Hi, we need a servo motor for the main axis of our mid-size robot arm, with its pinion and a holding brake. The arms go to a rental firm that runs them three shifts in welding lines and foundries, then sends them to the next customer. Its fitters change motors on site with plain hand tools, often on a mount that has stuck, and turn the pinion into mesh by hand. We'll build about 3,000 a year. It's a premium product: a stopped line costs far more than the motor, but don't spend where nobody gains.

It has to give 18 Nm continuously, 54 Nm peak and 3,500 rpm from the arm's 400 V inverter (12.5 A, 38 A peak). With the power off it must hold 35 Nm; 24 V is there to release it. Bearings should last 20,000 hours at 18 Nm and a mean 1,200 rpm. Air reaches 45 °C and the gear oil 80 °C, with no airflow. Insulation to IEC 61800-5-1. Keep it under 25 kg, inside a 195 mm square round its axis, and within 250 mm behind the mounting face, leads aside.

The arm has a 158 mm bore and four M8 threads on a 200 mm circle. The motor closes the oil space there; the arm's O-ring, 158 x 3.5, needs a groove on our side. The reducer's input wheel lies 66 to 81 mm ahead of the mounting face and needs an 11-tooth pinion: module 1.75, 25° left-hand helix, profile shift 0.3. The arm's rear cover fixes to four M4 threads on a 134 mm circle. The harness has a ten-pole power plug and a DE-9, and the measuring board reads a 7 V, 10 kHz resolver. We're an ordinary motor works with winding, machining, grinding, gear cutting and sheet metal, and we can call on foundries, forges, press shops, moulders, heat treaters, platers and the usual catalogue suppliers.

The designer's answer:

**1. What the pinion does to the motor**

The pinion's pitch diameter is 1.75 x 11 / cos 25° = 21.2 mm. At 54 Nm the tangential force is 54 / 0.0106 = 5.1 kN. The pressure angle adds 2.0 kN of separating force and the helix 2.4 kN of thrust, which reverses with the torque. The side load is thus 5.5 kN, well ahead of any bearing. It governs the front end; torque governs the rest.

**2. Torque without airflow**

An induction motor would heat its rotor, from which heat has no good way out here. I choose a permanent-magnet rotor, so most of the heat arises in the stator, next to the frame.

The rotor is 79.5 mm across and 109.2 mm long. At 18 Nm the shear in the air gap is 18 / (2π x 0.040² x 0.109) = 16 kPa, a moderate value for a motor cooled through its mount.

Distributed windings need long end turns, copper that heats but gives no torque. Twelve slots and ten poles allow one coil on each tooth, with end turns reaching only 11 mm past the iron. Each coil has 40 turns of 1.18 mm wire, with two parallel paths per phase. At 12.5 A each wire carries 6.25 / 1.09 = 5.7 A/mm². Copper loss is about 12 x 6.25² x 0.25 Ω = 117 W hot. At 1.45 Nm/A, the line voltage at 3,500 rpm is 1.45 / √3 x 367 = 307 V.

**3. Holding the stator when the frame is hot**

The stack is shrunk 0.1 mm tight into an aluminium frame for heat flow. Aluminium outgrows steel by about 9.5 µm/m per kelvin, so the fit is gone near 96 °C, or at 20 °C with the loosest tolerances. Shrinkage alone is therefore not enough. Six M5 x 140 screws clamp the stack on a step and also draw on the front shield. At 6 kN each they hold 36 kN x 0.14 x 69 mm = 350 Nm, against 54 at peak. They lie in notches behind the teeth, where the yoke is deepest.

**4. Front end: oil, thrust and overhang**

- A separate front shield carries the 158 mm spigot, the bearing seat and the seal. One casting for shield and barrel would save a joint, but the rotor could then not leave forwards with its bearing.
- A 6307 bearing takes the thrust both ways. A locknut clamps its inner ring and a screwed retainer its outer ring. At 18 Nm it carries 1.83 kN x 258 / 213 = 2.2 kN across and 0.8 kN along, or 1.0 with the wave spring's preload. That gives an equivalent load of 2.9 kN and (35.1 / 2.9)³ million turns, about 24,500 h at 1,200 rpm.
- An angular-contact pair would remove the axial play. Its second 21 mm ring does not fit the 16.5 mm free between the retainer's screws and the end insulator, so the motor would grow and cost more. The play stays an open point.
- A double-lip FKM seal runs on a hardened 30 mm track at 5.5 m/s. The frame's groove, 169 mm outside and 2.5 deep, squeezes the arm's 3.5 mm cord by 1 mm.

**5. A pinion that can be changed**

Teeth cut on the shaft would scrap a 283 mm shaft when they wear. A separate pinion has a 17.04 mm shank pressed into a 17 mm socket. The pressure is about 137 MPa, so the fit carries 0.12 x 137 x π x 17² x 22 / 2 = 164 Nm. At the least interference it is about 110, twice the peak. An M8 screw keeps the teeth against the shaft's end. An M10 thread in the pinion's mouth lets a screw and push rod jack it out cold.

The weakest section is the shank's relief, 16.4 mm outside and 8.5 inside. With the thrust's moment added, it bends under 84 Nm at peak: 209 MPa, with 67 in torsion, or about 240 MPa combined. Fatigue at the relief's notch, and the teeth's strength, must be worked out before release.

**6. A brake that costs little length**

A brake behind the rear bearing would need an extra wall to carry that bearing, and so more length. I put the brake ahead of the rear wall and let the 6205 bearing sit inside its steel body.

Six springs give 6 x 29.2 N/mm x 7 mm = 1,225 N. With two faces, a friction of 0.4 and a mean radius of 43 mm the brake holds 42 Nm. The magnet must overcome 1,225 N across the open 0.2 mm gap and 1,260 N once it has closed; I estimate its pull at 1,900 N hot, to be tested.

**7. Angle, leads and hands**

The size 21 resolver has a key in line with the rotor core's key. Its stator can be turned about 3° to trim the commutation angle. A hexagon socket in the shaft's tail, reached through the cover, turns the rotor by hand once 24 V has released the brake. Four M6 jacking threads push a stuck flange off.

A phenolic tube takes the phase and thermistor leads through the brake; the brake coil's leads join them behind it, and all leave by an M16 gland. Earth has its own screw. The resolver lead leaves through a grommet. Slot liners run 4 mm past the iron at each end for creepage. Two empty plug cavities leave 7.7 mm between low-voltage and power contacts. Three 130 °C thermistors sit one per phase.

**8. Making 3,000 a year**

- Frame, front shield, rear housing: A356, gravity die cast. The volume pays for a steel die but not a pressure-casting tool. They need draft, and machined seats cut in one chucking where they must be concentric.
- Stator and rotor laminations: 0.35 mm M270-35A, stamped and bonded, 312 of each.
- Shaft: 42CrMo4, turned and ground. Pinion: 16MnCr5, hobbed and case-hardened.
- Brake body, hub, balance rings, spacers, lead guide and resolver case: turned; the hub's teeth are then hobbed.
- Armature, brake plate, retainer and resolver cover: laser-cut; the two brake pieces are ground on both faces.
- Tie screws: headed and rolled. End insulators: moulded PPS. Slot liners: die-cut PPSU film. Brake springs: coiled from spring wire.
- Bought: magnets, bearings, seal, O-rings, brake coil and disc, winding wire, wave washer, resolver, gland, plugs and standard fasteners.

**9. Building it, and getting back in**

1. Press the dowels into the frame. Stack, insulate, wind and varnish the stator, then shrink it in at 150 °C.
2. Fit rings, core and magnets to the shaft, and band the magnets. Add the brake hub, balance and magnetise.
3. Press the rear bearing on the bare rotor, then the front bearing. Support the shaft itself each time, so that no press load crosses the balls.
4. Add locknut, shield, retainer screws, seal and pinion. Guide the rotor in from the front and drive the tie screws from the rear.
5. Build the brake with its disc centred, and screw it into the rear housing. Pass the leads through and close the housing.
6. Fit wave spring, resolver case and resolver; trim, cover and connect.

For a new front bearing, the rear housing and tie screws come off, and rotor and shield leave forwards. The stator stays.

**10. Check against the brief**

- 18 Nm, 54 Nm, 3,500 rpm: no-load voltage fits, 307 V of 400. At 1.45 Nm/A the torques take 12.4 of 12.5 A and 37.2 of 38 A; saturation and warm magnets, still to be worked out, may call for more turns. A heat balance with iron, seal and brake losses is missing; temperature at 45 °C air and 80 °C oil, and peak torque at full speed, to be tested.
- Hold 35 Nm, release on 24 V: 42 Nm calculated; lining friction and the magnet's pull to be tested.
- Bearing life 20,000 h: about 24,500 h of fatigue life at the more heavily loaded front bearing; the life of its grease in the heat to be tested.
- Mass under 25 kg: met, 22.0 kg.
- Within 250 mm behind the face: met, 226 mm over the cover's screw heads. Within the 195 mm square: met, 175 at the flange.
- Bolts, O-ring, wheel, rear cover, plugs and resolver supply: met, by four holes on 200 mm, 1 mm of squeeze, teeth from 62 to 83 mm ahead, four M4 on 134 mm, ten poles and a DE-9, and 7 V at 10 kHz.
- Bore: the spigot is 158 mm as well, so its tolerance has still to be matched to the arm's bore.
- IEC 61800-5-1: spacings provided; insulation to be tested.
- Site exchange and turning by hand: provided for, given 24 V at the brake. The buyer must say whether fitters have it; if not, a hand release has to be added. The stuck-mount case to be tested.
- Cost: not costed; due before release.

Weak spots still open: the front bearing's axial play adds a little lost motion when thrust reverses; I must ask the buyer how much the arm allows. The pinion's teeth need honing at a gear shop after hardening, an extra supplier for the buyer to approve. Plug contacts must be released before the rear housing comes off, so service needs the release tool. The tool hole leaves the rear dependent on the arm's cover for protection; unless that keeps dust out, the hole needs a plug.

design.py (build123d, millimetres) builds the pieces and their assembly, and ends with product, the parts list, where each made piece names the folder of its shop programs. Its other words: bodies: what moves as one, the first standing still; joins: how the copies of a body hold; joints: a tree, each at 0 in the pose drawn; after: joints that move first; holds_by: the pair that keeps a setting, or hand, or load; flexible: thin and springy; stops: copies that meet at the end of a range; springs: their two ends; cables: drawn only; order: each copy with the way it comes from, and how far; show: about six seconds of the product at work; stands: false if it is held, hung or bolted down; mounted: what a wall, door or bench holds; part_of: the larger machine; in_place: wound, tied or threaded where it sits; yearly: how many are made in a year; spec: the ratings, loads, sizes and flows of such a product; drives: what moves each axis; tolerances: datums, sizes and fits that matter, by piece. Part 1 of 2:

FILE: design.py
"""Servo motor for the main axis of an industrial robot: helical pinion, spring-applied brake, resolver.

Every piece is built about the motor's axis, which is its Z. Z = 0 is the flange face and +Z the rear; +Y is up.
"""
from functools import cache
from math import acos, atan, atan2, cos, degrees, hypot, pi, radians, sin, tan

from build123d import *


# Frame
FLANGE, FLANGE_CORNERS, FLANGE_T = 175, 217, 11
MOUNT_PCD, MOUNT_HOLE = 200, 10  # four M8 into the robot's casting
SPOT_D, SPOT_Z = 18, 8.3  # flat seats for their washers
JACK_PCD, JACK_ANGLE, JACK_THREAD = 188, 40, 6
SPIGOT_D, SPIGOT_Z = 158, -5  # centres the motor in the robot
GROOVE_D, GROOVE_Z = 169, 2.5  # takes the robot's mounting O-ring, 158 x 3.5
BARREL_D, JOINT_Z = 150, 150
COLLAR_D, COLLAR_L, COLLAR_RAMP = 158, 7, 8
PAD_W, PAD_R, PAD_Z = 96, 80, 45
LUG_X, LUG_Y, LUG_W, LUG_TOP, LUG_ROUND = 32.5, 75.5, 20, 86, 6
LUG_FLAT, LUG_RAMP, LUG_DRAFT = 27, 51, 4
BRIDGE_R, BRIDGE_RAMP = 84, 11
DATE_D, DATE_Z = 9, 124
DIE_DRAFT, BLEND = 1.2, 2
PILOT_D, PILOT_Z, STEP_D, MOUTH_D = 140, 5.5, 136, 140
TIE_PCD, TIE_SCREWS, TIE_ANGLE, TIE_L = 130, 6, 45, 140  # M5 from the rear: they clamp the stator on the frame's step and draw the shield on
TIE_WIRE, TIE_THREAD_L, TIE_HEAD, TIE_SOCKET = 4.5, 22, (8.5, 5), (4, 2.8)  # head and socket: across, high
CORD, CORD_W, CORD_DEPTH = 2, 2.8, 1.5  # O-rings and their grooves
DOWEL_D, DOWEL_L, DOWEL_R = 4, 10, 78
SHIELD_PIN_D, SHIELD_PIN_L, SHIELD_PIN_R = 3, 6, 76.2

# Front shield
NOSE_Z, NOSE_D, NOSE_ROUND = -64, 143, 8
CUP_D, CUP_Z, CUP_BLEND = 148, -10.5, 8
LEAD_IN, LEAD_IN_ANGLE = 2, 20  # guides the spigot into the robot's bore
SEAL_D, SEAL_W, SEAL_CHAMFER, SEAL_Z = 55, 8, 2, -60
NOSE_WALL, CUP_BORE, CORE_DRAFT = 8, 135, 2
SEAL_STOP_D, SEAL_STOP_T, RELIEF_D = 49, 3, 70
FRONT_BEARING, FRONT_Z = (35, 80, 21), -39  # 6307
BOSS_D, RETAINER_PCD, RETAINER_D, RETAINER_T = 91, 94, 108, 4  # the screws lie outside the rotor, where a driver passes
RETAINER_NIP = 0.2  # the outer ring stands proud of the boss, so the retainer clamps it
SCREW_BOSS_D, RIB_T = 11, 5
SHIELD_RING_D = 142

# Rear housing
REAR_Z, REAR_D, REAR_ROUND = 197, 148, 3
PLATE_T, PLATE_TOP, PLATE_ROUND = 14, 87.5, 5  # it stands proud of the frame's lugs
REAR_COLLAR_L, REAR_RAMP = 9, 5
CREST_W, CREST_R, CREST_Z, FLUTE_D = 84, 79, 195, 14
REAR_WALL, REAR_BORE, REAR_SPIGOT_L = 6, 133.5, 5
HEAD_BORE, HEAD_DEPTH = 11, 6.5
COVER_PCD, COVER_BOSS_D = 134, 7  # four M4 for the robot's connector cover
LEAD_R, LEAD_ANGLE, GLAND_THREAD, GLAND_THREAD_L = 57, -15, 16, 5  # the gland ends short of the brake body
EARTH_R, EARTH_ANGLE = 50, -40
BRAKE_PILOT_D, BRAKE_PILOT_L = 56, 5.5
REAR_BEARING, REAR_BEARING_Z = (25, 52, 15), 177  # 6205
WAVE_H, WAVE_T, WAVE_W = 2.5, 0.8, 3.5

# Stator
STATOR_D, STATOR_BORE, SLOTS = 139, 81, 12
SHEET, SHEETS, STACK_Z = 0.35, 312, 19
TOOTH_W, SLOT_MOUTH, TIP_R, SLOT_IN, SLOT_OUT = 12, 3, 42, 43.4, 58.2
SLOT_ROUND, PEG_D, PEG_BORE, PEG_R, PEG_L, PEGS = 0.5, 3, 3.4, 64, 3, 3
PIN_D, PIN_L, PIN_R, PIN_ANGLE, PIN_PLAY = 5, 8, 67, 315, 0.2  # a radial dowel at the mouth of the seat; the stack's groove runs on it
TIE_NOTCH, HEAD_NOTCH = 5.6, 10
LINER_T, CAP_T, CAP_D, GUARD_T, GUARD_H = 0.25, 2.5, 133, 1.2, 9
CREEPAGE = 4  # from winding to iron: IEC 60664-1 at 400 V, group III
WEDGE_W, WEDGE_R, PTC_R, PTC_L, PTC_W = 8, 43.9, 52.6, 9, 5
COIL_IN, COIL_OUT, COIL_END, COIL_GAP = 43.8, 57.6, 7, 3  # the gap is the winding needle's lane

# Rotor
POLES, AIR_GAP, BAND_T = 10, 0.75, 0.4
CORE_D, POCKET_R, MAGNET_W, MAGNET_ROWS = 76, 35.5, 20, 4
RING_D, RING_T, VENT_D, VENT_PCD = 77, 6, 6, 54
CORE_SEAT, SHAFT_D, SHOULDER_D, TAIL_D = 38, 44, 36, 17
TRACK_D, LOCKNUT, LOCKNUT_PITCH = 30, (35, 52, 8), 1.5  # DIN 981 KM7
CLIP_30, CLIP_25 = (28.6, 1.5), (23.9, 1.2)  # DIN 471: groove, thickness
HUB_KEY, CORE_KEY, RESOLVER_KEY = (8, 7, 18, 4), (4, 4, 28, 2.5), (3, 3, 8, 1.8)  # DIN 6885: width, height, length, depth in the shaft
TAIL_THREAD, TAIL_Z, TAIL_HEX = 10, 221, 5

# Pinion
PINION_END, PINION_W = -62, 21
MODULE, TEETH, HELIX, SHIFT, BACKLASH = 1.75, 11, -25, 0.3, 0.1
SHANK_D, SHANK_L, PINION_FIT = 17, 25, 0.04  # a press fit, H6/v5, both faces ground
SOCKET_DRILL, SOCKET_L, GRIND_RELIEF = 16, 27.5, 1.5
PINION_BORE, PINION_SCREW_L, PULLER_THREAD, PULLER_L = 8.5, 65, 10, 10  # an M10 screw on a push rod jacks the pinion out cold

# Brake
BRAKE_D, BRAKE_L, BRAKE_PCD, BRAKE_GAP = 124, 28, 112, 0.2
WINDOW_IN, WINDOW_OUT, WINDOW_L = 78, 100, 21
ARMATURE_T, DISC_T, DISC_D, LINING_D, BRAKE_PLATE_T, BRAKE_BORE = 5.8, 7, 100, 72, 4.8, 62
SPACER_D, SPACER_BORE, SPACER_SEAT, EAR_D = 9, 5.3, 3, 15
PLATE_SCREW_L = 35  # 7 mm of its thread bite while the springs are still free
GUIDE_D, GUIDE_BORE, GUIDE_Z, GUIDE_L, CHANNEL_R = 12, 10, 146, 33, 58  # a tube takes the leads past disc and armature
SPRING_D, SPRING_WIRE, SPRING_COILS, SPRING_FREE, SPRING_POCKET = 9, 1.7, 7.5, 28.2, 9.5
COIL_SLOT_R, COIL_SLOT_W, COIL_SLOT_DEPTH = 45, 8, 10
HUB_BORE, HUB_KEYWAY, SPLINE_LEAD = 30, 18.3, 1.5
HUB_MODULE, HUB_TEETH, HUB_Z, HUB_FACE, HUB_L, HUB_D = 2, 28, 148, 10, 20, 46

# Resolver
CASE_D, CASE_Z, COVER_T = 75, 221.5, 1.5
RESOLVER_D, RESOLVER_BORE, RESOLVER_Z, RESOLVER_STEP, RESOLVER_L = 52.4, 12.7, 199, 10, 16  # size 21
RESOLVER_GAP_D, RESOLVER_CAP_D = 33, 46
CASE_PCD, CLAMP_R, CLAMP_D, CLAMP_T, CLAMP_HEEL, NOTCH_W = 64, 29.4, 10, 2, 0.5, 5
CASE_BORE, CASE_SEAT_Z, KEY_HOLE = 45, 204, 11

# Label and plugs
LABEL_W, LABEL_L, LABEL_Z, LABEL_T = 80, 23, 30, 0.2
PLUG_L, PLUG_W, PLUG_T, PLUG_PITCH = 38, 30, 14, 5.08
POWER_PLUG = Plane((6, -24, 261), x_dir=(0, 2, 1), z_dir=(-5, -2, 4))
SIGNAL_PLUG = Plane((-15, 11, 272), x_dir=(-4, 2, 11), z_dir=(5, -12, 4))

# Leads
POWER_WIRE, BRAKE_WIRE, SENSOR_WIRE, JUMPER = 3, 1.5, 1.1, 1.8
RESOLVER_CABLE, LEAD_LIFT, GROMMET_LIP = 2.6, 7.6, 1.2
GLAND_L, GLAND_BORE, TERMINAL_L, TERMINAL_T, PLUG_ENTRY, INSERT_L = 18, 9, 9, 0.8, 5, 11

PITCH = {3: 0.5, 4: 0.7, 5: 0.8, 6: 1, 8: 1.25, 10: 1.5}  # ISO 261, coarse

# Sizes that follow
SHRINK_FIT, PRESS_FIT, DOWEL_FIT = 0.1, 0.06, 0.03
REGISTER_PLAY = 0.01  # the spigots that centre both bearings and the resolver on the stator
STACK_L = SHEET * SHEETS
STACK_END = STACK_Z + STACK_L
LINER_L = STACK_L + 2 * CREEPAGE
ROTOR_D = STATOR_BORE - 2 * AIR_GAP
BEARING_END = FRONT_Z + FRONT_BEARING[2]
BOSS_Z = BEARING_END - RETAINER_NIP
WALL_Z = REAR_Z - REAR_WALL
BRAKE_Z = WALL_Z - BRAKE_L
ARMATURE_Z = BRAKE_Z - BRAKE_GAP - ARMATURE_T
DISC_Z = ARMATURE_Z - DISC_T
BRAKE_PLATE_Z = DISC_Z - BRAKE_PLATE_T
SPACER_L = BRAKE_Z + SPACER_SEAT - DISC_Z
PLATE_THREAD = round(PLATE_SCREW_L - BRAKE_PLATE_T - SPACER_L + 2)
SPRING_L = WINDOW_L + BRAKE_GAP
WAVE_Z = REAR_BEARING_Z + REAR_BEARING[2]
CLAMP_Z = RESOLVER_Z + RESOLVER_STEP
NUT_Z = RESOLVER_Z + RESOLVER_L
SHAFT_Z = PINION_END
PINION_Z = PINION_END - PINION_W
TIE_THREAD = round(PILOT_Z - STACK_END + TIE_L + 2)
LOCKNUT_Z = FRONT_Z - LOCKNUT[2]
PINION_D = MODULE * (TEETH / cos(radians(HELIX)) + 2 + 2 * SHIFT)
HALF_PITCH = 180 / SLOTS
BRAKE_ANGLE = LEAD_ANGLE + 15  # the lead channel lies between a spacer and a spring


def polar(r, angle):
    return r * cos(radians(angle)), r * sin(radians(angle))


def circle_of(d, count, first=0):
    return [polar(d / 2, first + 360 * k / count) for k in range(count)]


def four(x, y):
    return [(x, y), (-x, y), (-x, -y), (x, -y)]


MOUNT_HOLES = circle_of(MOUNT_PCD, 4, 45)
JACK_HOLES = four(*polar(JACK_PCD / 2, JACK_ANGLE))
LUG_HOLES = four(LUG_X, LUG_Y)
TIE_HOLES = circle_of(TIE_PCD, TIE_SCREWS, TIE_ANGLE)
RETAINER_HOLES = circle_of(RETAINER_PCD, TIE_SCREWS, TIE_ANGLE + 30)
DOWEL_AT, SHIELD_PIN_AT = (0, DOWEL_R), (0, SHIELD_PIN_R)
COVER_HOLES = circle_of(COVER_PCD, 4, 45)
GLAND_AT, EARTH_AT, CHANNEL_AT = polar(LEAD_R, LEAD_ANGLE), polar(EARTH_R, EARTH_ANGLE), polar(CHANNEL_R, LEAD_ANGLE)
BRAKE_HOLES = circle_of(BRAKE_PCD, 3, BRAKE_ANGLE + 60)
SPACER_HOLES = circle_of(BRAKE_PCD, 3, BRAKE_ANGLE)
SPRING_HOLES = circle_of(BRAKE_PCD, 6, BRAKE_ANGLE + 30)
CASE_HOLES = circle_of(CASE_PCD, 3)
CLAMP_HOLES = circle_of(2 * CLAMP_R, 3, 60)
LID_HOLES = circle_of(CASE_PCD, 3, 30)
PEG_HOLES = circle_of(2 * PEG_R, PEGS, HALF_PITCH)
PIN_Z = STACK_END - PIN_D
PIN_PLACE = Rot(0, 0, PIN_ANGLE) * Pos(PIN_R, 0, PIN_Z) * Rot(0, 90, 0)
# (floor, middle) of each keyway. All three lie on +X, so that the resolver is clocked to the magnets.
KEYWAYS = {key: (d / 2 - key[3], z) for key, d, z in ((HUB_KEY, HUB_BORE, HUB_Z + HUB_L / 2), (CORE_KEY, CORE_SEAT, STACK_END), (RESOLVER_KEY, RESOLVER_BORE, RESOLVER_Z + RESOLVER_L / 2 - 0.5))}


def outline(points, plane=Plane.XY):
    """A sketch through the points; a third number rounds that corner."""
    with BuildSketch() as sketch:
        with BuildLine():
            Polyline([p[:2] for p in points], close=True)
        make_face()
        for x, y, radius in (p for p in points if len(p) > 2):
            fillet(sketch.vertices().sort_by_distance((x, y, 0))[0], radius)
    face = sketch.faces()[0]
    return plane * (face if face.normal_at().Z > 0 else -face)


def section(points):
    """Half of a round piece, as (radius, z)."""
    return outline(points, Plane.XZ)


def ring(bore, d, z0, z1, inner=0.0, outer=0.0):
    """The section of a ring with chamfered edges."""
    r0, r1 = bore / 2, d / 2
    inside = [(r0 + inner, z1), (r0, z1 - inner), (r0, z0 + inner), (r0 + inner, z0)] if inner else [(r0, z1), (r0, z0)]
    outside = [(r1 - outer, z0), (r1, z0 + outer), (r1, z1 - outer), (r1 - outer, z1)] if outer else [(r1, z0), (r1, z1)]
    return section(inside + outside)


def holes(places, d, z, depth, mouth=0.0, point=False):
    """Holes from the face at z; a negative depth runs toward the front. mouth: a chamfer; point: the drill's cone."""
    way, r = (1 if depth > 0 else -1), d / 2
    rim = [(r + mouth, z), (r, z + way * mouth)] if mouth else [(r, z)]
    with BuildPart() as hole:
        revolve(section([(0, z), *rim, (r, z + depth), (0, z + depth + way * r * tan(radians(20)) * point)]), Axis.Z)
    return [Pos(x, y) * hole.part for x, y in places]


def tapped(places, d, z, depth):
    """Blind threads at their major diameter, with the tap drill running three pitches on."""
    way, pitch = (1 if depth > 0 else -1), PITCH[d]
    r, core, end = d / 2, (d - pitch) / 2, z + depth + way * 3 * pitch
    with BuildPart() as hole:
        revolve(section([(0, z), (r, z), (r, z + depth), (core, z + depth), (core, end), (0, end + way * core * tan(radians(20)))]), Axis.Z)
    return [Pos(x, y) * hole.part for x, y in places]


def lean(length, angle):
    return length * tan(radians(angle))


def rotated(point, angle):
    x, y = point[:2]
    return (x * cos(radians(angle)) - y * sin(radians(angle)), x * sin(radians(angle)) + y * cos(radians(angle)), *point[2:])


def key_slot(key):
    """The groove in a hub, with play round a key that only clocks it."""
    top = KEYWAYS[key][0] + key[1] + 0.2
    return [(top - key[1], -key[0] / 2 - 0.05), (top, -key[0] / 2 - 0.05), (top, key[0] / 2 + 0.05), (top - key[1], key[0] / 2 + 0.05)]


def gear(module, teeth, helix=0, shift=0.0, backlash=BACKLASH, tip=1.0, root=1.25):
    """The outline of involute teeth of 20 degrees across the axis, with a tooth on +X."""
    pitch_r = module * teeth / cos(radians(helix)) / 2
    pressure = atan(tan(radians(20)) / cos(radians(helix)))
    base_r, tip_r, root_r = pitch_r * cos(pressure), pitch_r + module * (tip + shift), pitch_r - module * (root - shift)
    half = (pi / 2 + 2 * shift * tan(radians(20))) / teeth - backlash / (2 * pitch_r) + tan(pressure) - pressure
    radii = [root_r + (tip_r - root_r) * k / 6 for k in range(7)]
    rolls = [acos(min(base_r / r, 1)) for r in radii]
    flank = [(r, degrees(half - tan(a) + a)) for r, a in zip(radii, rolls)]
    flank[0] = (root_r, flank[0][1] + degrees(0.2 * module / root_r))
    with BuildSketch() as sketch:
        with BuildLine():
            for k in range(teeth):
                at, step = 360 * k / teeth, 360 / teeth
                Spline([polar(r, at - a) for r, a in flank])
                ThreePointArc(polar(tip_r, at - flank[-1][1]), polar(tip_r, at), polar(tip_r, at + flank[-1][1]))
                Spline([polar(r, at + a) for r, a in flank[::-1]])
                ThreePointArc(polar(root_r, at + flank[0][1]), polar(root_r, at + step / 2), polar(root_r, at + step - flank[0][1]))
        make_face()
    return sketch.sketch


# Castings


def creases(part, hollow=True):
    """The sharp inside edges of a part, or its sharp outside edges."""
    normals = {}
    for face in part.faces():
        for edge in face.edges():
            normals.setdefault(edge, []).append(face.normal_at(edge @ 0.5))
    sharp = {edge: n[0] - n[1] for edge, n in normals.items() if len(n) == 2 and n[0].get_angle(n[1]) > 8}
    return ShapeList(edge for edge, across in sharp.items() if part.is_inside(edge @ 0.5 + across.normalized() * 0.05) == hollow)


def flange_back():
    """All that lies ahead of the flange's back, which has draft from the middle up and down."""
    edge = FLANGE_T - lean(FLANGE, DIE_DRAFT)
    with BuildPart() as roof:
        extrude(outline([(-FLANGE, -FLANGE), (FLANGE, -FLANGE), (FLANGE, edge), (0, FLANGE_T), (-FLANGE, edge)], Plane.YZ), FLANGE, both=True)
    return roof.part


@cache
def lug(stock=0.0):
    """One lug, standing on +Y over x = 0."""
    foot = 50
    top, base, end = LUG_W / 2, LUG_W / 2 + lean(LUG_TOP - foot, LUG_DRAFT), JOINT_Z + stock
    with BuildPart() as part:
        extrude(outline([(-base, foot), (base, foot), (top, LUG_TOP, LUG_ROUND), (-top, LUG_TOP, LUG_ROUND)], Plane.XY.offset(end)), -LUG_RAMP - 20)
        ramp = (LUG_RAMP - LUG_FLAT) / (LUG_TOP - 60)
        toe = JOINT_Z - LUG_FLAT - ramp * (LUG_TOP - foot + 1)
        extrude(outline([(foot - 1, toe), (LUG_TOP + 1, JOINT_Z - LUG_FLAT + ramp), (LUG_TOP + 1, 0), (foot - 1, 0)], Plane.YZ), LUG_W, both=True, mode=Mode.SUBTRACT)
        slope = part.faces().filter_by(lambda f: f.normal_at().Z < -0.3)[0]
        fillet(slope.edges().filter_by(lambda e: e.center().Y > foot + 1), 2)
    return part.part


@cache
def frame_body(stock=0.0):
    """The frame's outside; stock is what the casting has on its two end faces."""
    r, collar, end = BARREL_D / 2, COLLAR_D / 2, JOINT_Z + stock
    with BuildPart() as flange:
        with BuildSketch(Plane.XY.offset(FLANGE_T)):
            Rectangle(FLANGE, FLANGE)
            Circle(FLANGE_CORNERS / 2, mode=Mode.INTERSECT)
        extrude(amount=-FLANGE_T - stock, taper=DIE_DRAFT)
        add(flange_back(), mode=Mode.INTERSECT)
    with BuildPart() as pad:
        revolve(section([(r - 5, 5), (PAD_R, 5), (PAD_R, PAD_Z, 1.5), (r - 5, PAD_Z + 4)]), Axis.Z)
        extrude(outline([(-PAD_W / 2 - 2, 40), (PAD_W / 2 + 2, 40), (PAD_W / 2 - 2, 90), (-PAD_W / 2 + 2, 90)]), JOINT_Z, mode=Mode.INTERSECT)
    with BuildPart() as bridge:
        crown = JOINT_Z - COLLAR_L
        revolve(section([(r - 3, crown - BRIDGE_RAMP - 3), (BRIDGE_R, crown, 4), (BRIDGE_R, end), (r - 3, end)]), Axis.Z)
        extrude(outline([(-LUG_X, 0), (LUG_X, 0), (LUG_X, 90), (-LUG_X, 90)]), end, mode=Mode.INTERSECT)
    with BuildPart() as body:
        revolve(section([(0, 5), (r + 7, 5), (r + 7, 8), (r, FLANGE_T + 1.5, 3), (r, crown - COLLAR_RAMP + 2, 8), (collar, crown - 1, 3), (collar, end), (0, end)]), Axis.Z)
        add([flange.part, pad.part, bridge.part])
        add([Rot(0, 0, turn) * Pos(x, 0) * lug(stock) for turn in (0, 180) for x in (-LUG_X, LUG_X)])
        fillet(creases(body.part), BLEND)
        with BuildSketch(Plane.XZ.offset(-r + 1)):
            with Locations((0, DATE_Z)):
                Circle(DATE_D / 2)
        extrude(amount=-1.8, taper=15)  # boss of the die's date stamp
    return body.part


def frame_bore():
    """The turned inside of the frame, from front to rear."""
    pilot, seat, mouth = PILOT_D / 2, STATOR_D / 2, MOUTH_D / 2
    return [(GROOVE_D / 2 + 0.4, 0), (GROOVE_D / 2, 0.4), (GROOVE_D / 2, GROOVE_Z), (pilot + 0.5, GROOVE_Z), (pilot, GROOVE_Z + 0.5), (pilot, PILOT_Z + 0.5),
            (STEP_D / 2, PILOT_Z + 0.5), (STEP_D / 2, STACK_Z), (seat, STACK_Z), (seat, STACK_END + 1),
            (mouth, STACK_END + 3), (mouth, JOINT_Z - CORD_DEPTH - 0.4), (mouth + 0.4, JOINT_Z - CORD_DEPTH), (mouth + CORD_W, JOINT_Z - CORD_DEPTH), (mouth + CORD_W, JOINT_Z)]


def make_frame():
    with BuildPart() as frame:
        add(frame_body())
        revolve(section([(0, 0), *frame_bore(), (0, JOINT_Z)]), Axis.Z, mode=Mode.SUBTRACT)
        add(holes(MOUNT_HOLES, MOUNT_HOLE, 0, FLANGE_T + 1, mouth=0.4), mode=Mode.SUBTRACT)
        add(holes(JACK_HOLES, JACK_THREAD, 0, FLANGE_T + 1), mode=Mode.SUBTRACT)
        add(holes([SHIELD_PIN_AT], SHIELD_PIN_D - DOWEL_FIT, GROOVE_Z, SHIELD_PIN_L / 2 + 1.5, point=True), mode=Mode.SUBTRACT)
        add(holes(MOUNT_HOLES, SPOT_D, SPOT_Z, FLANGE_T), mode=Mode.SUBTRACT)
        add(PIN_PLACE * holes([(0, 0)], PIN_D - DOWEL_FIT, 0, PIN_L + 1)[0], mode=Mode.SUBTRACT)
        add(tapped(LUG_HOLES, 6, JOINT_Z, -15), mode=Mode.SUBTRACT)
        add(holes([DOWEL_AT], DOWEL_D - DOWEL_FIT, JOINT_Z, -DOWEL_L / 2 - 1.5, point=True), mode=Mode.SUBTRACT)
    return frame.part


@cache
def shield_hollow(stock=0.0):
    """The room that the die's core leaves in the front shield, between ribs and bosses."""
    floor, top, boss_top = NOSE_Z + NOSE_WALL, PILOT_Z + stock, BOSS_Z + stock
    wall = lambda z: CUP_BORE / 2 - lean(PILOT_Z - z, CORE_DRAFT)
    boss = lambda z: BOSS_D / 2 + lean(BOSS_Z - z, CORE_DRAFT)
    with BuildPart() as rib:
        with BuildSketch(Plane.XY.offset(top + 1)):
            with Locations((TIE_PCD / 2 + 5, 0)):
                SlotCenterToCenter(10, SCREW_BOSS_D)
        extrude(amount=floor - top - 2, taper=-CORE_DRAFT)
        with BuildSketch(Plane.XY.offset(boss_top)):
            with Locations(polar(RETAINER_PCD / 2, 30)):
                Circle(SCREW_BOSS_D / 2)
        extrude(amount=floor - boss_top - 1, taper=-CORE_DRAFT)
        with BuildSketch(Plane.XY.offset(BOSS_Z - 3)):
            with Locations(((BOSS_D + TIE_PCD) / 4, 0)):
                Rectangle((TIE_PCD - BOSS_D) / 2 + 6, RIB_T)
        extrude(amount=floor - BOSS_Z + 2, taper=-CORE_DRAFT)
    with BuildPart() as hollow:
        revolve(section([(0, top), (0, boss_top), (boss(boss_top), boss_top), (boss(floor), floor, 3), (wall(floor), floor, 3), (wall(top), top)]), Axis.Z)
        with PolarLocations(0, TIE_SCREWS, TIE_ANGLE):
            add(rib.part, mode=Mode.SUBTRACT)
        fillet(creases(hollow.part, hollow=False).filter_by(lambda e: e.center().Z < top - 0.1), BLEND)
    return hollow.part


def shield_outside():
    """The front shield's outside, from the nose to the pilot's end."""
    spigot, pilot = SPIGOT_D / 2, (PILOT_D - REGISTER_PLAY) / 2
    return [(NOSE_D / 2, NOSE_Z, NOSE_ROUND), (CUP_D / 2, CUP_Z, CUP_BLEND), (spigot - lean(LEAD_IN, LEAD_IN_ANGLE), SPIGOT_Z - LEAD_IN), (spigot, SPIGOT_Z),
            (spigot, GROOVE_Z), (pilot, GROOVE_Z), (pilot, PILOT_Z - 0.5), (pilot - 0.5, PILOT_Z)]


def shield_bore():
    """Bearing seat, relief, seal stop and seal seat, from the boss to the nose."""
    seat, seal, stop = FRONT_BEARING[1] / 2, SEAL_D / 2, SEAL_Z + SEAL_W
    return [(seat + 0.8, BOSS_Z), (seat, BOSS_Z - 0.8), (seat, FRONT_Z), (RELIEF_D / 2, FRONT_Z), (RELIEF_D / 2, stop + SEAL_STOP_T), (SEAL_STOP_D / 2, stop + SEAL_STOP_T),
            (SEAL_STOP_D / 2, stop), (seal, stop), (seal, NOSE_Z + SEAL_CHAMFER), (seal + SEAL_CHAMFER, NOSE_Z)]


def make_front_shield():
    groove = (SHIELD_RING_D + CORD - CORD_W, SHIELD_RING_D + CORD + CORD_W)
    with BuildPart() as shield:
        revolve(section([(0, NOSE_Z), *shield_outside(), (0, PILOT_Z)]), Axis.Z)
        add(shield_hollow(), mode=Mode.SUBTRACT)
        revolve(section([(0, BOSS_Z), *shield_bore(), (0, NOSE_Z)]), Axis.Z, mode=Mode.SUBTRACT)
        revolve(ring(*groove, GROOVE_Z - CORD_DEPTH, GROOVE_Z), Axis.Z, mode=Mode.SUBTRACT)
        add(tapped(TIE_HOLES, 5, PILOT_Z, -TIE_THREAD), mode=Mode.SUBTRACT)
        add(holes([SHIELD_PIN_AT], SHIELD_PIN_D + 0.1, GROOVE_Z, -SHIELD_PIN_L / 2 - 1, point=True), mode=Mode.SUBTRACT)
        add(tapped(RETAINER_HOLES, 5, BOSS_Z, -10), mode=Mode.SUBTRACT)
    return shield.part


@cache
def rear_body(stock=0.0):
    """The rear housing's outside behind the joint; stock is what the casting has on its two faces."""
    front, end, r, collar = JOINT_Z - stock, REAR_Z + stock, REAR_D / 2, COLLAR_D / 2
    step = JOINT_Z + REAR_COLLAR_L
    with BuildPart() as crest:
        with BuildSketch(Plane.XY.offset(JOINT_Z + 5)):
            Circle(CREST_R + 0.5)
            with Locations((0, 70)):
                Rectangle(CREST_W + 1, 40, mode=Mode.INTERSECT)
        extrude(amount=CREST_Z - JOINT_Z - 5, taper=DIE_DRAFT)
        fillet(crest.edges().group_by(Axis.Z)[-1].filter_by(GeomType.CIRCLE), 2)
        with Locations([(x, LUG_Y, JOINT_Z) for x in (-LUG_X, LUG_X)]):
            Cone(FLUTE_D / 2 - 0.5, FLUTE_D / 2 + 0.7, CREST_Z - JOINT_Z + 1, align=(Align.CENTER, Align.CENTER, Align.MIN), mode=Mode.SUBTRACT)
    with BuildPart() as body:
        with BuildSketch(Plane.XY.offset(front)):
            RectangleRounded(2 * LUG_X + LUG_W + 2 + 2 * lean(stock, CORE_DRAFT), 2 * PLATE_TOP + 2 * lean(stock, CORE_DRAFT), PLATE_ROUND)
        extrude(amount=PLATE_T + stock, taper=CORE_DRAFT)
        fillet(body.edges().group_by(Axis.Z)[-1], 1.5)
        revolve(section([(0, front), (collar + lean(stock, CORE_DRAFT), front), (collar - lean(REAR_COLLAR_L, CORE_DRAFT), step, 2), (r, step + REAR_RAMP, 6),
                         (r - lean(REAR_Z - step - REAR_RAMP, DIE_DRAFT), REAR_Z, REAR_ROUND), (r - 6, REAR_Z), *([(r - 6.5, end)] if stock else []), (0, end)]), Axis.Z)
        add(crest.part)
        fillet(creases(body.part).filter_by(lambda e: e.center().Y < 0 or e.center().Y > CREST_R or JOINT_Z + PLATE_T + 5 < e.center().Z < REAR_Z), 1.5)
    return body.part


@cache
def rear_hollow(stock=0.0):
    """The room that the die's core leaves for the brake."""
    front, floor = JOINT_Z - REAR_SPIGOT_L - stock, WALL_Z - 1.5
    wall = lambda z: REAR_BORE / 2 - lean(z - JOINT_Z + REAR_SPIGOT_L, DIE_DRAFT)
    with BuildPart() as hollow:
        revolve(section([(0, front), (wall(front), front), (wall(floor), floor, 2), (0, floor)]), Axis.Z)
        with Locations([(x, y, JOINT_Z + 10) for x, y in COVER_HOLES]):
            Cone(COVER_BOSS_D / 2 - 0.3, COVER_BOSS_D / 2 + 0.5, floor - JOINT_Z - 9, align=(Align.CENTER, Align.CENTER, Align.MIN), mode=Mode.SUBTRACT)
    return hollow.part


def rear_spigot():
    spigot, nose = (MOUTH_D - REGISTER_PLAY) / 2, JOINT_Z - REAR_SPIGOT_L
    return [(spigot - 0.8, nose), (spigot, nose + 0.8), (spigot, JOINT_Z)]


def rear_bore():
    """The brake's seat and the bore for its pilot."""
    pad, seat = BRAKE_D / 2 + 0.6, BRAKE_PILOT_D / 2
    return [(pad, WALL_Z - 2), (pad, WALL_Z), (seat + 0.5, WALL_Z), (seat, WALL_Z + 0.5), (seat, REAR_Z)]


def make_rear_housing():
    with BuildPart() as housing:
        add(rear_body())
        revolve(section([(0, JOINT_Z - REAR_SPIGOT_L), *rear_spigot(), (0, JOINT_Z)]), Axis.Z)
        add(rear_hollow(), mode=Mode.SUBTRACT)
        revolve(section([(0, WALL_Z - 2), *rear_bore(), (0, REAR_Z)]), Axis.Z, mode=Mode.SUBTRACT)
        add(holes(LUG_HOLES, 6.6, JOINT_Z, PLATE_T), mode=Mode.SUBTRACT)
        add(holes(LUG_HOLES, HEAD_BORE, JOINT_Z + PLATE_T - HEAD_DEPTH, HEAD_DEPTH + 3), mode=Mode.SUBTRACT)
        add(holes([DOWEL_AT], DOWEL_D + 0.1, JOINT_Z, DOWEL_L / 2 + 1, point=True), mode=Mode.SUBTRACT)
        add(holes(BRAKE_HOLES, 6.6, REAR_Z, -REAR_WALL), mode=Mode.SUBTRACT)
        add(holes(CASE_HOLES + [EARTH_AT], 4, REAR_Z, -REAR_WALL), mode=Mode.SUBTRACT)
        add(holes([GLAND_AT], GLAND_THREAD, REAR_Z, -REAR_WALL - 4), mode=Mode.SUBTRACT)
        add(tapped(COVER_HOLES, 4, REAR_Z, -8), mode=Mode.SUBTRACT)
    return housing.part


def tie_outside(thread):
    """A tie screw from its tip to its top, with the head of an ISO 4762 M5; thread is the diameter of its threaded end."""
    shank, end, head = TIE_WIRE / 2, thread / 2, TIE_HEAD[0] / 2
    tip = [(end - 0.5, -TIE_L), (end, 0.5 - TIE_L)]
    run_out = [(end, TIE_THREAD_L - TIE_L), (shank, TIE_THREAD_L - TIE_L)] if end > shank else []
    return [(0, -TIE_L), *tip, *run_out, (shank, -0.3), (shank + 0.3, 0), (head - 0.2, 0), (head, 0.2), (head, TIE_HEAD[1] - 0.5), (head - 0.5, TIE_HEAD[1]), (0, TIE_HEAD[1])]


def make_shield_screw():
    with BuildPart() as screw:
        revolve(section(tie_outside(5)), Axis.Z)
        with BuildSketch(Plane.XY.offset(TIE_HEAD[1])):
            RegularPolygon(TIE_SOCKET[0] / 2, 6, major_radius=False)
        extrude(amount=-TIE_SOCKET[1], mode=Mode.SUBTRACT)
    return screw.part


def make_bearing_retainer():
    with BuildPart() as retainer:
        with BuildSketch():
            Circle(RETAINER_D / 2)
            Circle(RELIEF_D / 2, mode=Mode.SUBTRACT)
            with Locations(RETAINER_HOLES):
                Circle(5.5 / 2, mode=Mode.SUBTRACT)
        extrude(amount=RETAINER_T)
    return retainer.part


# Stator


def mirrored(half):
    return half + [(p[0], -p[1], *p[2:]) for p in half[::-1] if abs(p[1]) > 1e-6]


def stator_slot():
    """The slot on +X, between two parallel teeth."""
    side = [rotated((u, TOOTH_W / 2, SLOT_ROUND), -HALF_PITCH) for u in (SLOT_IN, SLOT_OUT)]
    return mirrored([(STATOR_BORE / 2 - 2, -SLOT_MOUTH / 2), (TIP_R, -SLOT_MOUTH / 2), *side, (SLOT_OUT / cos(radians(HALF_PITCH)), 0)])


def stator_notches():
    """The dowel's groove, and the notches that the tie screws lie in; each is behind a tooth, where the yoke is deepest."""
    edge, groove, notch = STATOR_D / 2 + 0.5, (PIN_D + PIN_PLAY) / 2, TIE_NOTCH / 2
    ties = [(TIE_ANGLE + 360 * k / TIE_SCREWS, [(edge, -notch), (TIE_PCD / 2 - notch, -notch, notch - 0.3)]) for k in range(TIE_SCREWS)]
    return [[rotated(p, angle) for p in mirrored(half)] for angle, half in [(PIN_ANGLE, [(edge, -groove), (PIN_R - PIN_PLAY, -groove)]), *ties]]


def make_stator_lamination():
    with BuildPart() as lamination:
        with BuildSketch():
            Circle((STATOR_D + SHRINK_FIT) / 2)
            Circle(STATOR_BORE / 2, mode=Mode.SUBTRACT)
            with PolarLocations(0, SLOTS):
                add(outline(stator_slot()), mode=Mode.SUBTRACT)
            with Locations(PEG_HOLES):
                Circle(PEG_BORE / 2, mode=Mode.SUBTRACT)
            add([outline(notch) for notch in stator_notches()], mode=Mode.SUBTRACT)
        extrude(amount=SHEET)
    return lamination.part


def liner_side(inset):
    """The slot liner's outer or inner face, so far from the iron: from the lip under one tooth tip round to the other."""
    mouth, *corners = [Vector(p[:2]) for p in stator_slot()[1:6]]
    path = [mouth + (corners[0] - mouth).normalized() * 0.3, *corners]
    normals = [Vector(0, 0, 1).cross(b - a).normalized() for a, b in zip(path, path[1:])]
    shifts = [normals[0], *((a + b) / (1 + a.dot(b)) for a, b in zip(normals, normals[1:4]))]
    lip, *bends = [p + shift * inset for p, shift in zip(path, shifts)]
    return mirrored([(lip.X, lip.Y), *((p.X, p.Y, SLOT_ROUND - inset) for p in bends)])


def make_slot_liner():
    """Runs on through both end insulators to the top of their saddles."""
    with BuildPart() as liner:
        extrude(outline(liner_side(0) + liner_side(LINER_T)[::-1]), LINER_L)
    return liner.part


def make_slot_wedge():
    """Lies on the liner's lips and shuts the slot's mouth."""
    lip, corner = (Vector(p[:2]) for p in liner_side(LINER_T)[:2])
    flank = lip + (corner - lip) * (-WEDGE_W / 2 - lip.Y) / (corner.Y - lip.Y)
    with BuildPart() as wedge:
        extrude(outline(mirrored([(lip.X, lip.Y), (flank.X, flank.Y), (WEDGE_R, flank.Y)])), LINER_L)
    return wedge.part


def make_end_insulator():
    with BuildPart() as cap:
        with BuildSketch():
            Circle(CAP_D / 2)
            Circle(STATOR_BORE / 2 + 0.3, mode=Mode.SUBTRACT)
            with PolarLocations(0, SLOTS):
                add(outline(stator_slot()), mode=Mode.SUBTRACT)
            with Locations(TIE_HOLES):
                Circle(HEAD_NOTCH / 2, mode=Mode.SUBTRACT)
        extrude(amount=CAP_T)
        with BuildSketch(Plane.XY.offset(CAP_T)):
            with PolarLocations((SLOT_IN + SLOT_OUT) / 2, SLOTS, HALF_PITCH):
                Rectangle(SLOT_OUT - SLOT_IN + GUARD_T, TOOTH_W)
        extrude(amount=CREEPAGE - CAP_T)  # saddles under the end turns
        with BuildSketch(Plane.XY.offset(CAP_T)):
            for u, width in ((SLOT_IN - GUARD_T / 2, TOOTH_W - 1), (SLOT_OUT + GUARD_T / 2 + 0.1, 1.5 * TOOTH_W)):
                with PolarLocations(u, SLOTS, HALF_PITCH):
                    Rectangle(GUARD_T, width)
        extrude(amount=GUARD_H, taper=0.6)
        with BuildSketch():
            with Locations(PEG_HOLES):
                Circle(PEG_D / 2)
        extrude(amount=-PEG_L, taper=1)
    return cap.part


def make_coil():
    # One wire of 1.18 (1.26 over its enamel) runs through a 2.4 mm needle. The room beside the needle's lane holds 47 turns in six layers.
    with BuildPart() as coil:
        for u in (COIL_IN, COIL_OUT):
            half = lean(u, HALF_PITCH) - COIL_GAP / 2
            with BuildSketch(Plane.YZ.offset(u)):
                RectangleRounded(2 * half, LINER_L + 2 * COIL_END, half - TOOTH_W / 2 + 1)
        loft(ruled=True)
        Box(2 * STATOR_D, TOOTH_W + 2 * LINER_T, LINER_L, mode=Mode.SUBTRACT)
    return coil.part


def make_thermistor():
    """Lies in the needle's lane, on both coils of its phase."""
    with BuildPart() as thermistor:
        with BuildSketch(Plane.XZ):
            SlotOverall(PTC_L, PTC_W, rotation=90)
        extrude(amount=COIL_GAP / 2 * cos(radians(HALF_PITCH)) - 0.01, both=True)
    return thermistor.part


# Rotor


def shaft_outside(stock=0.0):
    """The shaft from its front end to its tail, without grooves; stock lies on what is ground."""
    track, front, core, hub = TRACK_D / 2 - 0.02 + stock, FRONT_BEARING[0] / 2 + 0.0025 + stock, (CORE_SEAT + PRESS_FIT) / 2 + stock, HUB_BORE / 2 - 0.005 + stock
    rear, sensor, shoulder, body = REAR_BEARING[0] / 2 + 0.0025 + stock, RESOLVER_BORE / 2 - 0.005 + stock, SHOULDER_D / 2, SHAFT_D / 2
    collar, core_end, rear_end, sensor_end, thread = STACK_Z - RING_T, STACK_END + RING_T + 2, WAVE_Z + 4.5, NUT_Z - 2, TAIL_THREAD / 2
    nut, nut_end = LOCKNUT[0] / 2, LOCKNUT_Z - 1.5
    return [(track - 0.7 - stock, SHAFT_Z), (track, SHAFT_Z + 1.5 + 2 * stock), (track, nut_end), (nut - 1, nut_end), (nut, nut_end + 1), (nut, FRONT_Z),
            (front, FRONT_Z + 1), (front, BEARING_END), (body - 0.5, BEARING_END), (body, BEARING_END + 0.5),
            (body, collar), (core, collar), (core, core_end - 3 * stock), (shoulder, core_end + 3), (shoulder, HUB_Z), (hub, HUB_Z), (hub, REAR_BEARING_Z - 0.6 - stock), (hub - 0.6 - stock, REAR_BEARING_Z),
            (rear, REAR_BEARING_Z), (rear, rear_end - 0.8 - 1.6 * stock), (rear - 0.5 - stock, rear_end), (TAIL_D / 2, rear_end), (TAIL_D / 2, RESOLVER_Z), (sensor, RESOLVER_Z),
            (sensor, sensor_end - 0.4 - stock), (sensor - 0.4 - stock, sensor_end), (thread, sensor_end), (thread, TAIL_Z - 0.7), (thread - 0.7, TAIL_Z)]


# (root diameter, from, to): grinding reliefs, the threads' reliefs and circlip grooves
SHAFT_GROOVES = [(TRACK_D - 0.6, LOCKNUT_Z - 3, LOCKNUT_Z - 1.5), (LOCKNUT[0] - 2.3, FRONT_Z - 0.9, FRONT_Z + 1.5),
                 (FRONT_BEARING[0] - 0.6, BEARING_END - 2, BEARING_END), (CORE_SEAT - 0.6, STACK_Z - RING_T, STACK_Z - RING_T + 1.5),
                 (HUB_BORE - 0.6, HUB_Z, HUB_Z + 1.5), (CLIP_30[0], HUB_Z + HUB_L, HUB_Z + HUB_L + CLIP_30[1] + 0.1), (REAR_BEARING[0] - 0.6, REAR_BEARING_Z, REAR_BEARING_Z + 1.5),
                 (CLIP_25[0], WAVE_Z, WAVE_Z + CLIP_25[1] + 0.1), (RESOLVER_BORE - 0.5, RESOLVER_Z, RESOLVER_Z + 1.5), (TAIL_THREAD - 1.5, NUT_Z - 2, NUT_Z)]


SOCKET_RELIEF = (SHANK_D + 0.6, SHAFT_Z + SHANK_L + 1 - GRIND_RELIEF, SHAFT_Z + SHANK_L + 1)


def pinion_socket(stock=0.0):
    """The seat in the shaft's end, from its chamfer to its floor."""
    r = SHANK_D / 2
    return [(r + 0.4, SHAFT_Z), (r - stock, SHAFT_Z + 0.4 + stock), (r - stock, SOCKET_RELIEF[2])]


def make_shaft():
    socket = SHAFT_Z + SOCKET_L
    with BuildPart() as shaft:
        revolve(section([(0, SHAFT_Z), *shaft_outside(), (0, TAIL_Z)]), Axis.Z)
        for root, z0, z1 in SHAFT_GROOVES:
            revolve(ring(root, SHAFT_D + 2, z0, z1), Axis.Z, mode=Mode.SUBTRACT)
        add(holes([(0, 0)], SOCKET_DRILL, SHAFT_Z, SOCKET_L, point=True), mode=Mode.SUBTRACT)
        revolve(section([(0, SHAFT_Z), *pinion_socket(), (0, SOCKET_RELIEF[2])]), Axis.Z, mode=Mode.SUBTRACT)
        revolve(ring(SOCKET_DRILL - 1, *SOCKET_RELIEF), Axis.Z, mode=Mode.SUBTRACT)
        add(tapped([(0, 0)], 8, socket, PINION_Z + PINION_SCREW_L + 3 - socket), mode=Mode.SUBTRACT)
        add(holes([(0, 0)], TAIL_HEX, TAIL_Z, -TAIL_HEX - 1, point=True), mode=Mode.SUBTRACT)
        revolve(section([(0, TAIL_Z), (TAIL_HEX / 2 + 0.5, TAIL_Z), (0, TAIL_Z - lean(TAIL_HEX / 2 + 0.5, 60))]), Axis.Z, mode=Mode.SUBTRACT)  # centre
        with BuildSketch(Plane.XY.offset(TAIL_Z)):
            RegularPolygon(TAIL_HEX / 2, 6, major_radius=False)
        extrude(amount=1 - TAIL_HEX, mode=Mode.SUBTRACT)  # to turn the rotor by hand
        for key, (floor, z) in KEYWAYS.items():
            with Locations((floor, 0, z)):
                add(parallel_key(key), mode=Mode.SUBTRACT)
    return shaft.part


def pinion_outside(stock=0.0):
    tip, shank, end = PINION_D / 2, (SHANK_D + PINION_FIT) / 2, SHAFT_Z + SHANK_L
    return [(tip - 1.2, PINION_Z), (tip, PINION_Z + 1.2), (tip, PINION_END - 0.5), (tip - 0.5, PINION_END),
            (shank + stock, PINION_END), (shank + stock, end - 1.5 - 5 * stock), (shank - 0.3, end)]


def make_pinion():
    # With a friction of 0.12 the fit alone carries 160 N m, and 110 at its least interference: twice the peak torque. The screw keeps the teeth on the shaft's end.
    twist = degrees(lean(PINION_W + 2, HELIX) / (MODULE * TEETH / cos(radians(HELIX)) / 2))
    profile = Pos(0, 0, PINION_Z - 1) * gear(MODULE, TEETH, HELIX, SHIFT, tip=1.1).faces()[0]
    with BuildPart() as teeth:
        add(Solid.extrude_linear_with_rotation(profile, (0, 0, PINION_Z - 1), (0, 0, PINION_W + 2), twist))
        with Locations((0, 0, PINION_END + 0.5)):
            Cylinder(PINION_D, 2 * SHANK_L, align=(Align.CENTER, Align.CENTER, Align.MIN))
    with BuildPart() as pinion:
        revolve(section([(PINION_BORE / 2, PINION_Z), *pinion_outside(), (PINION_BORE / 2, SHAFT_Z + SHANK_L)]), Axis.Z)
        add(teeth.part, mode=Mode.INTERSECT)
        revolve(ring(SHANK_D - 0.6, PINION_D, PINION_END, PINION_END + GRIND_RELIEF), Axis.Z, mode=Mode.SUBTRACT)  # grinding relief
        add(holes([(0, 0)], PULLER_THREAD, PINION_Z, PULLER_L), mode=Mode.SUBTRACT)
    return pinion.part


def make_rotor_lamination():
    with BuildPart() as lamination:
        with BuildSketch():
            Circle(CORE_D / 2)
            Circle(CORE_SEAT / 2, mode=Mode.SUBTRACT)
            with PolarLocations(POCKET_R + 2, POLES):
                Rectangle(4, MAGNET_W + 0.2, mode=Mode.SUBTRACT)
            with PolarLocations(VENT_PCD / 2, POLES // 2):
                Circle(VENT_D / 2, mode=Mode.SUBTRACT)
            with PolarLocations(0, 2):
                add(outline(key_slot(CORE_KEY)), mode=Mode.SUBTRACT)  # the second groove keeps the balance
        extrude(amount=SHEET)
    return lamination.part


def make_balance_ring():
    with BuildPart() as plate:
        revolve(ring(CORE_SEAT, RING_D, 0, RING_T, inner=0.5, outer=0.5), Axis.Z)
        extrude(outline(key_slot(CORE_KEY)), RING_T, mode=Mode.SUBTRACT)
    return plate.part


def make_magnet():
    with BuildPart() as magnet:
        with BuildSketch():
            Circle(ROTOR_D / 2 - BAND_T)
            with Locations((POCKET_R + 5, 0)):
                Rectangle(10, MAGNET_W, mode=Mode.INTERSECT)
        extrude(amount=STACK_L / MAGNET_ROWS)
    return magnet.part


def make_magnet_band():
    with BuildPart() as band:
        revolve(ring(ROTOR_D - 2 * BAND_T, ROTOR_D, 0, STACK_L), Axis.Z)
    return band.part


# Brake


def brake_outside():
    """From the pole face to the pilot that centres the body in the rear housing."""
    r, pilot, end = BRAKE_D / 2, (BRAKE_PILOT_D - REGISTER_PLAY) / 2, WALL_Z + BRAKE_PILOT_L
    return [(r - 0.5, BRAKE_Z), (r, BRAKE_Z + 0.5), (r, WALL_Z - 0.8), (r - 0.8, WALL_Z), (pilot, WALL_Z), (pilot, end - 0.5), (pilot - 0.5, end)]


def brake_bore():
    """The steel seat, G7, in which the rear bearing floats; it also centres the resolver's case."""
    seat, end = REAR_BEARING[1] / 2 + 0.01, WALL_Z + BRAKE_PILOT_L
    return [(seat + 0.3, end), (seat, end - 0.3), (seat, BRAKE_Z + 1), (seat + 1, BRAKE_Z)]

def make_brake_body():
    with BuildPart() as body:
        revolve(section(brake_outside() + brake_bore()), Axis.Z)
        revolve(ring(WINDOW_IN, WINDOW_OUT, BRAKE_Z, BRAKE_Z + WINDOW_L), Axis.Z, mode=Mode.SUBTRACT)
        add(holes(SPRING_HOLES, SPRING_POCKET, BRAKE_Z, WINDOW_L), mode=Mode.SUBTRACT)
        add(holes(SPACER_HOLES, SPACER_D + 0.05, BRAKE_Z, SPACER_SEAT, mouth=0.3), mode=Mode.SUBTRACT)
        add(tapped(SPACER_HOLES, 5, BRAKE_Z + SPACER_SEAT, PLATE_THREAD), mode=Mode.SUBTRACT)
        add(tapped(BRAKE_HOLES, 6, WALL_Z, -12), mode=Mode.SUBTRACT)
        add(holes([CHANNEL_AT], GUIDE_D + 0.1, BRAKE_Z, GUIDE_Z + GUIDE_L - BRAKE_Z), mode=Mode.SUBTRACT)
        add(holes([CHANNEL_AT], GUIDE_BORE + 0.5, BRAKE_Z, BRAKE_L), mode=Mode.SUBTRACT)
        with BuildSketch(Plane.XY.offset(WALL_Z)):
            SlotCenterPoint(polar((COIL_SLOT_R + CHANNEL_R) / 2, LEAD_ANGLE), CHANNEL_AT, COIL_SLOT_W)
        extrude(amount=-COIL_SLOT_DEPTH, mode=Mode.SUBTRACT)  # for the coil's two leads
    return body.part


def make_brake_coil():
    with BuildPart() as coil:
        revolve(ring(WINDOW_IN + 0.2, WINDOW_OUT - 0.2, BRAKE_Z + 1, BRAKE_Z + WINDOW_L), Axis.Z)
    return coil.part


def make_lead_guide():
    with BuildPart() as guide:
        revolve(ring(GUIDE_BORE, GUIDE_D, 0, GUIDE_L, inner=0.4, outer=0.3), Axis.Z)
    return guide.part


def armature_shape():
    with BuildSketch() as sketch:
        Circle(BRAKE_D / 2)
        Circle(BRAKE_BORE / 2, mode=Mode.SUBTRACT)
        with PolarLocations(BRAKE_PCD / 2 + 5, len(SPACER_HOLES), BRAKE_ANGLE):
            SlotCenterToCenter(10, SPACER_D + 0.5, mode=Mode.SUBTRACT)
        with Locations(CHANNEL_AT):
            Circle(GUIDE_D / 2 + 1, mode=Mode.SUBTRACT)
        fillet(sketch.vertices().filter_by(lambda v: abs(hypot(v.X, v.Y) - BRAKE_D / 2) < 0.01), 0.8)
    return sketch.sketch


def make_armature():
    with BuildPart() as armature:
        extrude(armature_shape(), ARMATURE_T)
    return armature.part


def brake_plate_shape():
    with BuildSketch() as sketch:
        Circle(DISC_D / 2 + 1)
        with PolarLocations(BRAKE_PCD / 2 - 5, len(SPACER_HOLES), BRAKE_ANGLE):
            SlotCenterToCenter(10, EAR_D)
        fillet(sketch.vertices().filter_by(lambda v: abs(hypot(v.X, v.Y) - DISC_D / 2 - 1) < 0.01), 2)
        Circle(BRAKE_BORE / 2, mode=Mode.SUBTRACT)
    return sketch.sketch


def make_brake_plate():
    with BuildPart() as plate:
        extrude(brake_plate_shape(), BRAKE_PLATE_T)
        add(holes(SPACER_HOLES, 5.5, 0, BRAKE_PLATE_T, mouth=(11.2 - 5.5) / 2), mode=Mode.SUBTRACT)  # ISO 10642 M5
    return plate.part


def make_brake_spacer():
    with BuildPart() as spacer:
        revolve(ring(SPACER_BORE, SPACER_D, 0, SPACER_L, outer=0.3), Axis.Z)
    return spacer.part


def make_brake_spring():
    with BuildPart() as spring:
        revolve(ring(SPRING_D - 2 * SPRING_WIRE, SPRING_D, 0, SPRING_L), Axis.Z)
    return spring.part


def hub_outside():
    tip, collar = HUB_MODULE * (HUB_TEETH + 2) / 2, HUB_D / 2
    return [(tip - 0.5, 0), (tip, 0.5), (tip, HUB_FACE - SPLINE_LEAD), (tip - SPLINE_LEAD, HUB_FACE), (collar, HUB_FACE), (collar, HUB_L - 1), (collar - 1, HUB_L)]


def make_brake_hub():
    bore = HUB_BORE / 2
    with BuildPart() as hub:
        revolve(section([(bore + 0.5, 0), *hub_outside(), (bore + 0.5, HUB_L), (bore, HUB_L - 0.5), (bore, 0.5)]), Axis.Z)
        extrude(gear(HUB_MODULE, HUB_TEETH, tip=1.1), HUB_L, mode=Mode.INTERSECT)
        with Locations((0, 0, HUB_L / 2)):
            Box(HUB_KEYWAY, HUB_KEY[0], HUB_L, align=(Align.MIN, Align.CENTER, Align.CENTER), mode=Mode.SUBTRACT)
    return hub.part


def make_friction_disc():
    tips, lining = HUB_MODULE * (HUB_TEETH / 2 - 1), LINING_D / 2
    front = [(tips, 0.5 + SPLINE_LEAD), (tips + SPLINE_LEAD, 0.5), (lining - 0.5, 0.5), (lining, 0), (DISC_D / 2, 0)]
    with BuildPart() as disc:
        revolve(section(front + [(r, DISC_T - z) for r, z in front[::-1]]), Axis.Z)
        extrude(gear(HUB_MODULE, HUB_TEETH, backlash=-0.2, tip=1.2, root=0.9), DISC_T, mode=Mode.SUBTRACT)
    return disc.part


# Resolver


def case_outside():
    spigot, r = (REAR_BEARING[1] - REGISTER_PLAY) / 2, CASE_D / 2
    return [(spigot - 0.4, WAVE_Z + WAVE_H), (spigot, WAVE_Z + WAVE_H + 0.4), (spigot, REAR_Z), (r, REAR_Z), (r, CASE_Z - 0.3), (r - 0.3, CASE_Z)]


def case_bore():
    seat = RESOLVER_D / 2
    return [(seat + 0.5, CASE_Z), (seat, CASE_Z - 0.5), (seat, RESOLVER_Z), (CASE_BORE / 2, RESOLVER_Z), (CASE_BORE / 2, WAVE_Z + WAVE_H)]


def make_resolver_case():
    with BuildPart() as case:
        revolve(section(case_outside() + case_bore()), Axis.Z)
        add(holes(CASE_HOLES, 4.5, REAR_Z, CASE_Z - REAR_Z), mode=Mode.SUBTRACT)
        add(holes(CASE_HOLES, 8, CASE_Z, CASE_SEAT_Z - CASE_Z), mode=Mode.SUBTRACT)
        add(holes(CLAMP_HOLES, CLAMP_D + 1, CASE_Z, CLAMP_Z - CLAMP_HEEL - CASE_Z), mode=Mode.SUBTRACT)
        add(tapped(CLAMP_HOLES, 3, CLAMP_Z - CLAMP_HEEL, -7), mode=Mode.SUBTRACT)
        add(tapped(LID_HOLES, 3, CASE_Z, -7), mode=Mode.SUBTRACT)
        with Locations((0, 0, CLAMP_Z)):
            Box(NOTCH_W, CASE_D, CASE_Z - CLAMP_Z, align=(Align.CENTER, Align.MIN, Align.MIN), mode=Mode.SUBTRACT)
    return case.part


def make_resolver_cover():
    with BuildPart() as cover:
        with BuildSketch():
            Circle(CASE_D / 2)
            Circle(KEY_HOLE / 2, mode=Mode.SUBTRACT)
            with Locations(LID_HOLES):
                Circle(3.4 / 2, mode=Mode.SUBTRACT)
        extrude(amount=COVER_T)
    return cover.part


def make_resolver_stator():
    r = RESOLVER_D / 2 - 0.01
    with BuildPart() as stator:
        revolve(section([(RESOLVER_GAP_D / 2 + 0.3, 0), (r - 0.4, 0), (r, 0.4), (r, RESOLVER_STEP), (RESOLVER_CAP_D / 2, RESOLVER_STEP), (RESOLVER_CAP_D / 2, RESOLVER_L, 0.5), (RESOLVER_GAP_D / 2 + 0.3, RESOLVER_L)]), Axis.Z)
    return stator.part


def make_resolver_rotor():
    with BuildPart() as rotor:
        revolve(ring(RESOLVER_BORE, RESOLVER_GAP_D, 0, RESOLVER_L, inner=0.3, outer=0.5), Axis.Z)
        extrude(outline(key_slot(RESOLVER_KEY)), RESOLVER_L, mode=Mode.SUBTRACT)
    return rotor.part


def make_resolver_clamp():  # its heel stands on the case, so the screw presses its toe on the resolver
    with BuildPart() as clamp:
        revolve(ring(3.2, CLAMP_D, -CLAMP_HEEL, CLAMP_T, outer=0.2), Axis.Z)
        with Locations((CLAMP_D / 4, 0)):
            Box(CLAMP_D, CLAMP_D, CLAMP_HEEL, align=(Align.MAX, Align.CENTER, Align.MAX), mode=Mode.SUBTRACT)
    return clamp.part


def make_grommet():
    """Slides into the case's notch, grips the resolver's lead, and is held down by the cover."""
    with BuildPart() as grommet:
        with BuildSketch():
            Circle(CASE_D / 2 + GROMMET_LIP)
            Circle(RESOLVER_D / 2 - GROMMET_LIP, mode=Mode.SUBTRACT)
            Rectangle(NOTCH_W + 2 * GROMMET_LIP, CASE_D, align=(Align.CENTER, Align.MIN), mode=Mode.INTERSECT)
            with BuildSketch(mode=Mode.SUBTRACT):
                Circle(CASE_D / 2)
                Circle(RESOLVER_D / 2, mode=Mode.SUBTRACT)
                Rectangle(NOTCH_W, 2 * CASE_D, mode=Mode.SUBTRACT)
        extrude(amount=CASE_Z - CLAMP_Z)
        with BuildSketch(Plane.XZ):
            with Locations((0, LEAD_LIFT)):
                Circle(RESOLVER_CABLE / 2 - 0.1)
        extrude(amount=-CASE_D, mode=Mode.SUBTRACT)
    return grommet.part


# Standard parts


def inner_ring(bore, d, width):
    ball, land = 0.3 * (d - bore), bore + 0.32 * (d - bore)
    with BuildPart() as inner:
        revolve(ring(bore, land, 0, width, inner=0.6), Axis.Z)
        with Locations((0, 0, width / 2)):
            Torus((bore + d) / 4, ball / 2 + 0.05, mode=Mode.SUBTRACT)
    return inner.part


def outer_ring(bore, d, width):
    ball, land, lip = 0.3 * (d - bore), d - 0.32 * (d - bore), bore + 0.32 * (d - bore) + 0.1
    with BuildPart() as outer:
        revolve(ring(land, d, 0, width, outer=0.6), Axis.Z)
        for z in (0.3, width - 1.3):
            revolve(ring(lip, land, z, z + 1), Axis.Z)
        with Locations((0, 0, width / 2)):
            Torus((bore + d) / 4, ball / 2)
    return outer.part


def make_front_bearing_inner():
    return inner_ring(*FRONT_BEARING)


def make_front_bearing_outer():
    return outer_ring(*FRONT_BEARING)


def make_rear_bearing_inner():
    return inner_ring(*REAR_BEARING)


def make_rear_bearing_outer():
    return outer_ring(*REAR_BEARING)


def make_shaft_seal():
    lip, r = TRACK_D / 2 - 0.1, SEAL_D / 2
    with BuildPart() as seal:
        revolve(section([(r - 0.5, 0), (r, 0.8), (r, SEAL_W), (lip + 1.5, SEAL_W), (lip, SEAL_W - 0.3), (lip + 1.5, SEAL_W - 1.6), (lip + 1.5, 4), (lip, 2.2), (lip + 1.2, 0.8),
                         (lip + 3.6, 0.8, 0.6), (lip + 3.6, SEAL_W - 2.2, 0.6), (r - 2.2, SEAL_W - 2.2, 0.6), (r - 2.2, 0)]), Axis.Z)
    return seal.part


def o_ring(bore):
    with BuildPart() as cord:
        Torus((bore + CORD) / 2, CORD / 2)
    return cord.part


def make_shield_o_ring():
    return o_ring(SHIELD_RING_D)


def make_housing_o_ring():
    return o_ring(MOUTH_D)


def circlip(groove, thickness):
    with BuildPart() as clip:
        with BuildSketch():
            with Locations((0.8, 0)):
                Circle(groove / 2 + 2.6)
            with Locations([(-groove / 2 - 2.2, y) for y in (-3.3, 3.3)]):
                Circle(2.6)
                Circle(1, mode=Mode.SUBTRACT)
            Circle(groove / 2, mode=Mode.SUBTRACT)
            Rectangle(groove, 2, align=(Align.MAX, Align.CENTER), mode=Mode.SUBTRACT)
        extrude(amount=thickness)
    return clip.part


def make_circlip_30():
    return circlip(*CLIP_30)


def make_circlip_25():
    return circlip(*CLIP_25)


def make_wave_spring():
    """Three waves, as fitted; 4 high when free."""
    rise, outer = (WAVE_H - WAVE_T) / 2, REAR_BEARING[1] / 2 - 0.3
    rims = [Edge.make_spline([Vector(*polar(r, a), rise * (1 - cos(radians(3 * a)))) for a in range(0, 360, 10)], periodic=True) for r in (outer - WAVE_W, outer)]
    with BuildPart() as spring:
        add(Solid.extrude(Face.make_surface_from_curves(*rims), (0, 0, WAVE_T)))
    return spring.part


def parallel_key(sizes):
    width, height, length, _ = sizes
    with BuildPart() as key:
        with BuildSketch(Plane.YZ):
            SlotOverall(length, width, rotation=90)
        extrude(amount=height)
    return key.part


def make_hub_key():
    return parallel_key(HUB_KEY)


def make_core_key():
    return parallel_key(CORE_KEY)


def make_resolver_key():
    return parallel_key(RESOLVER_KEY)
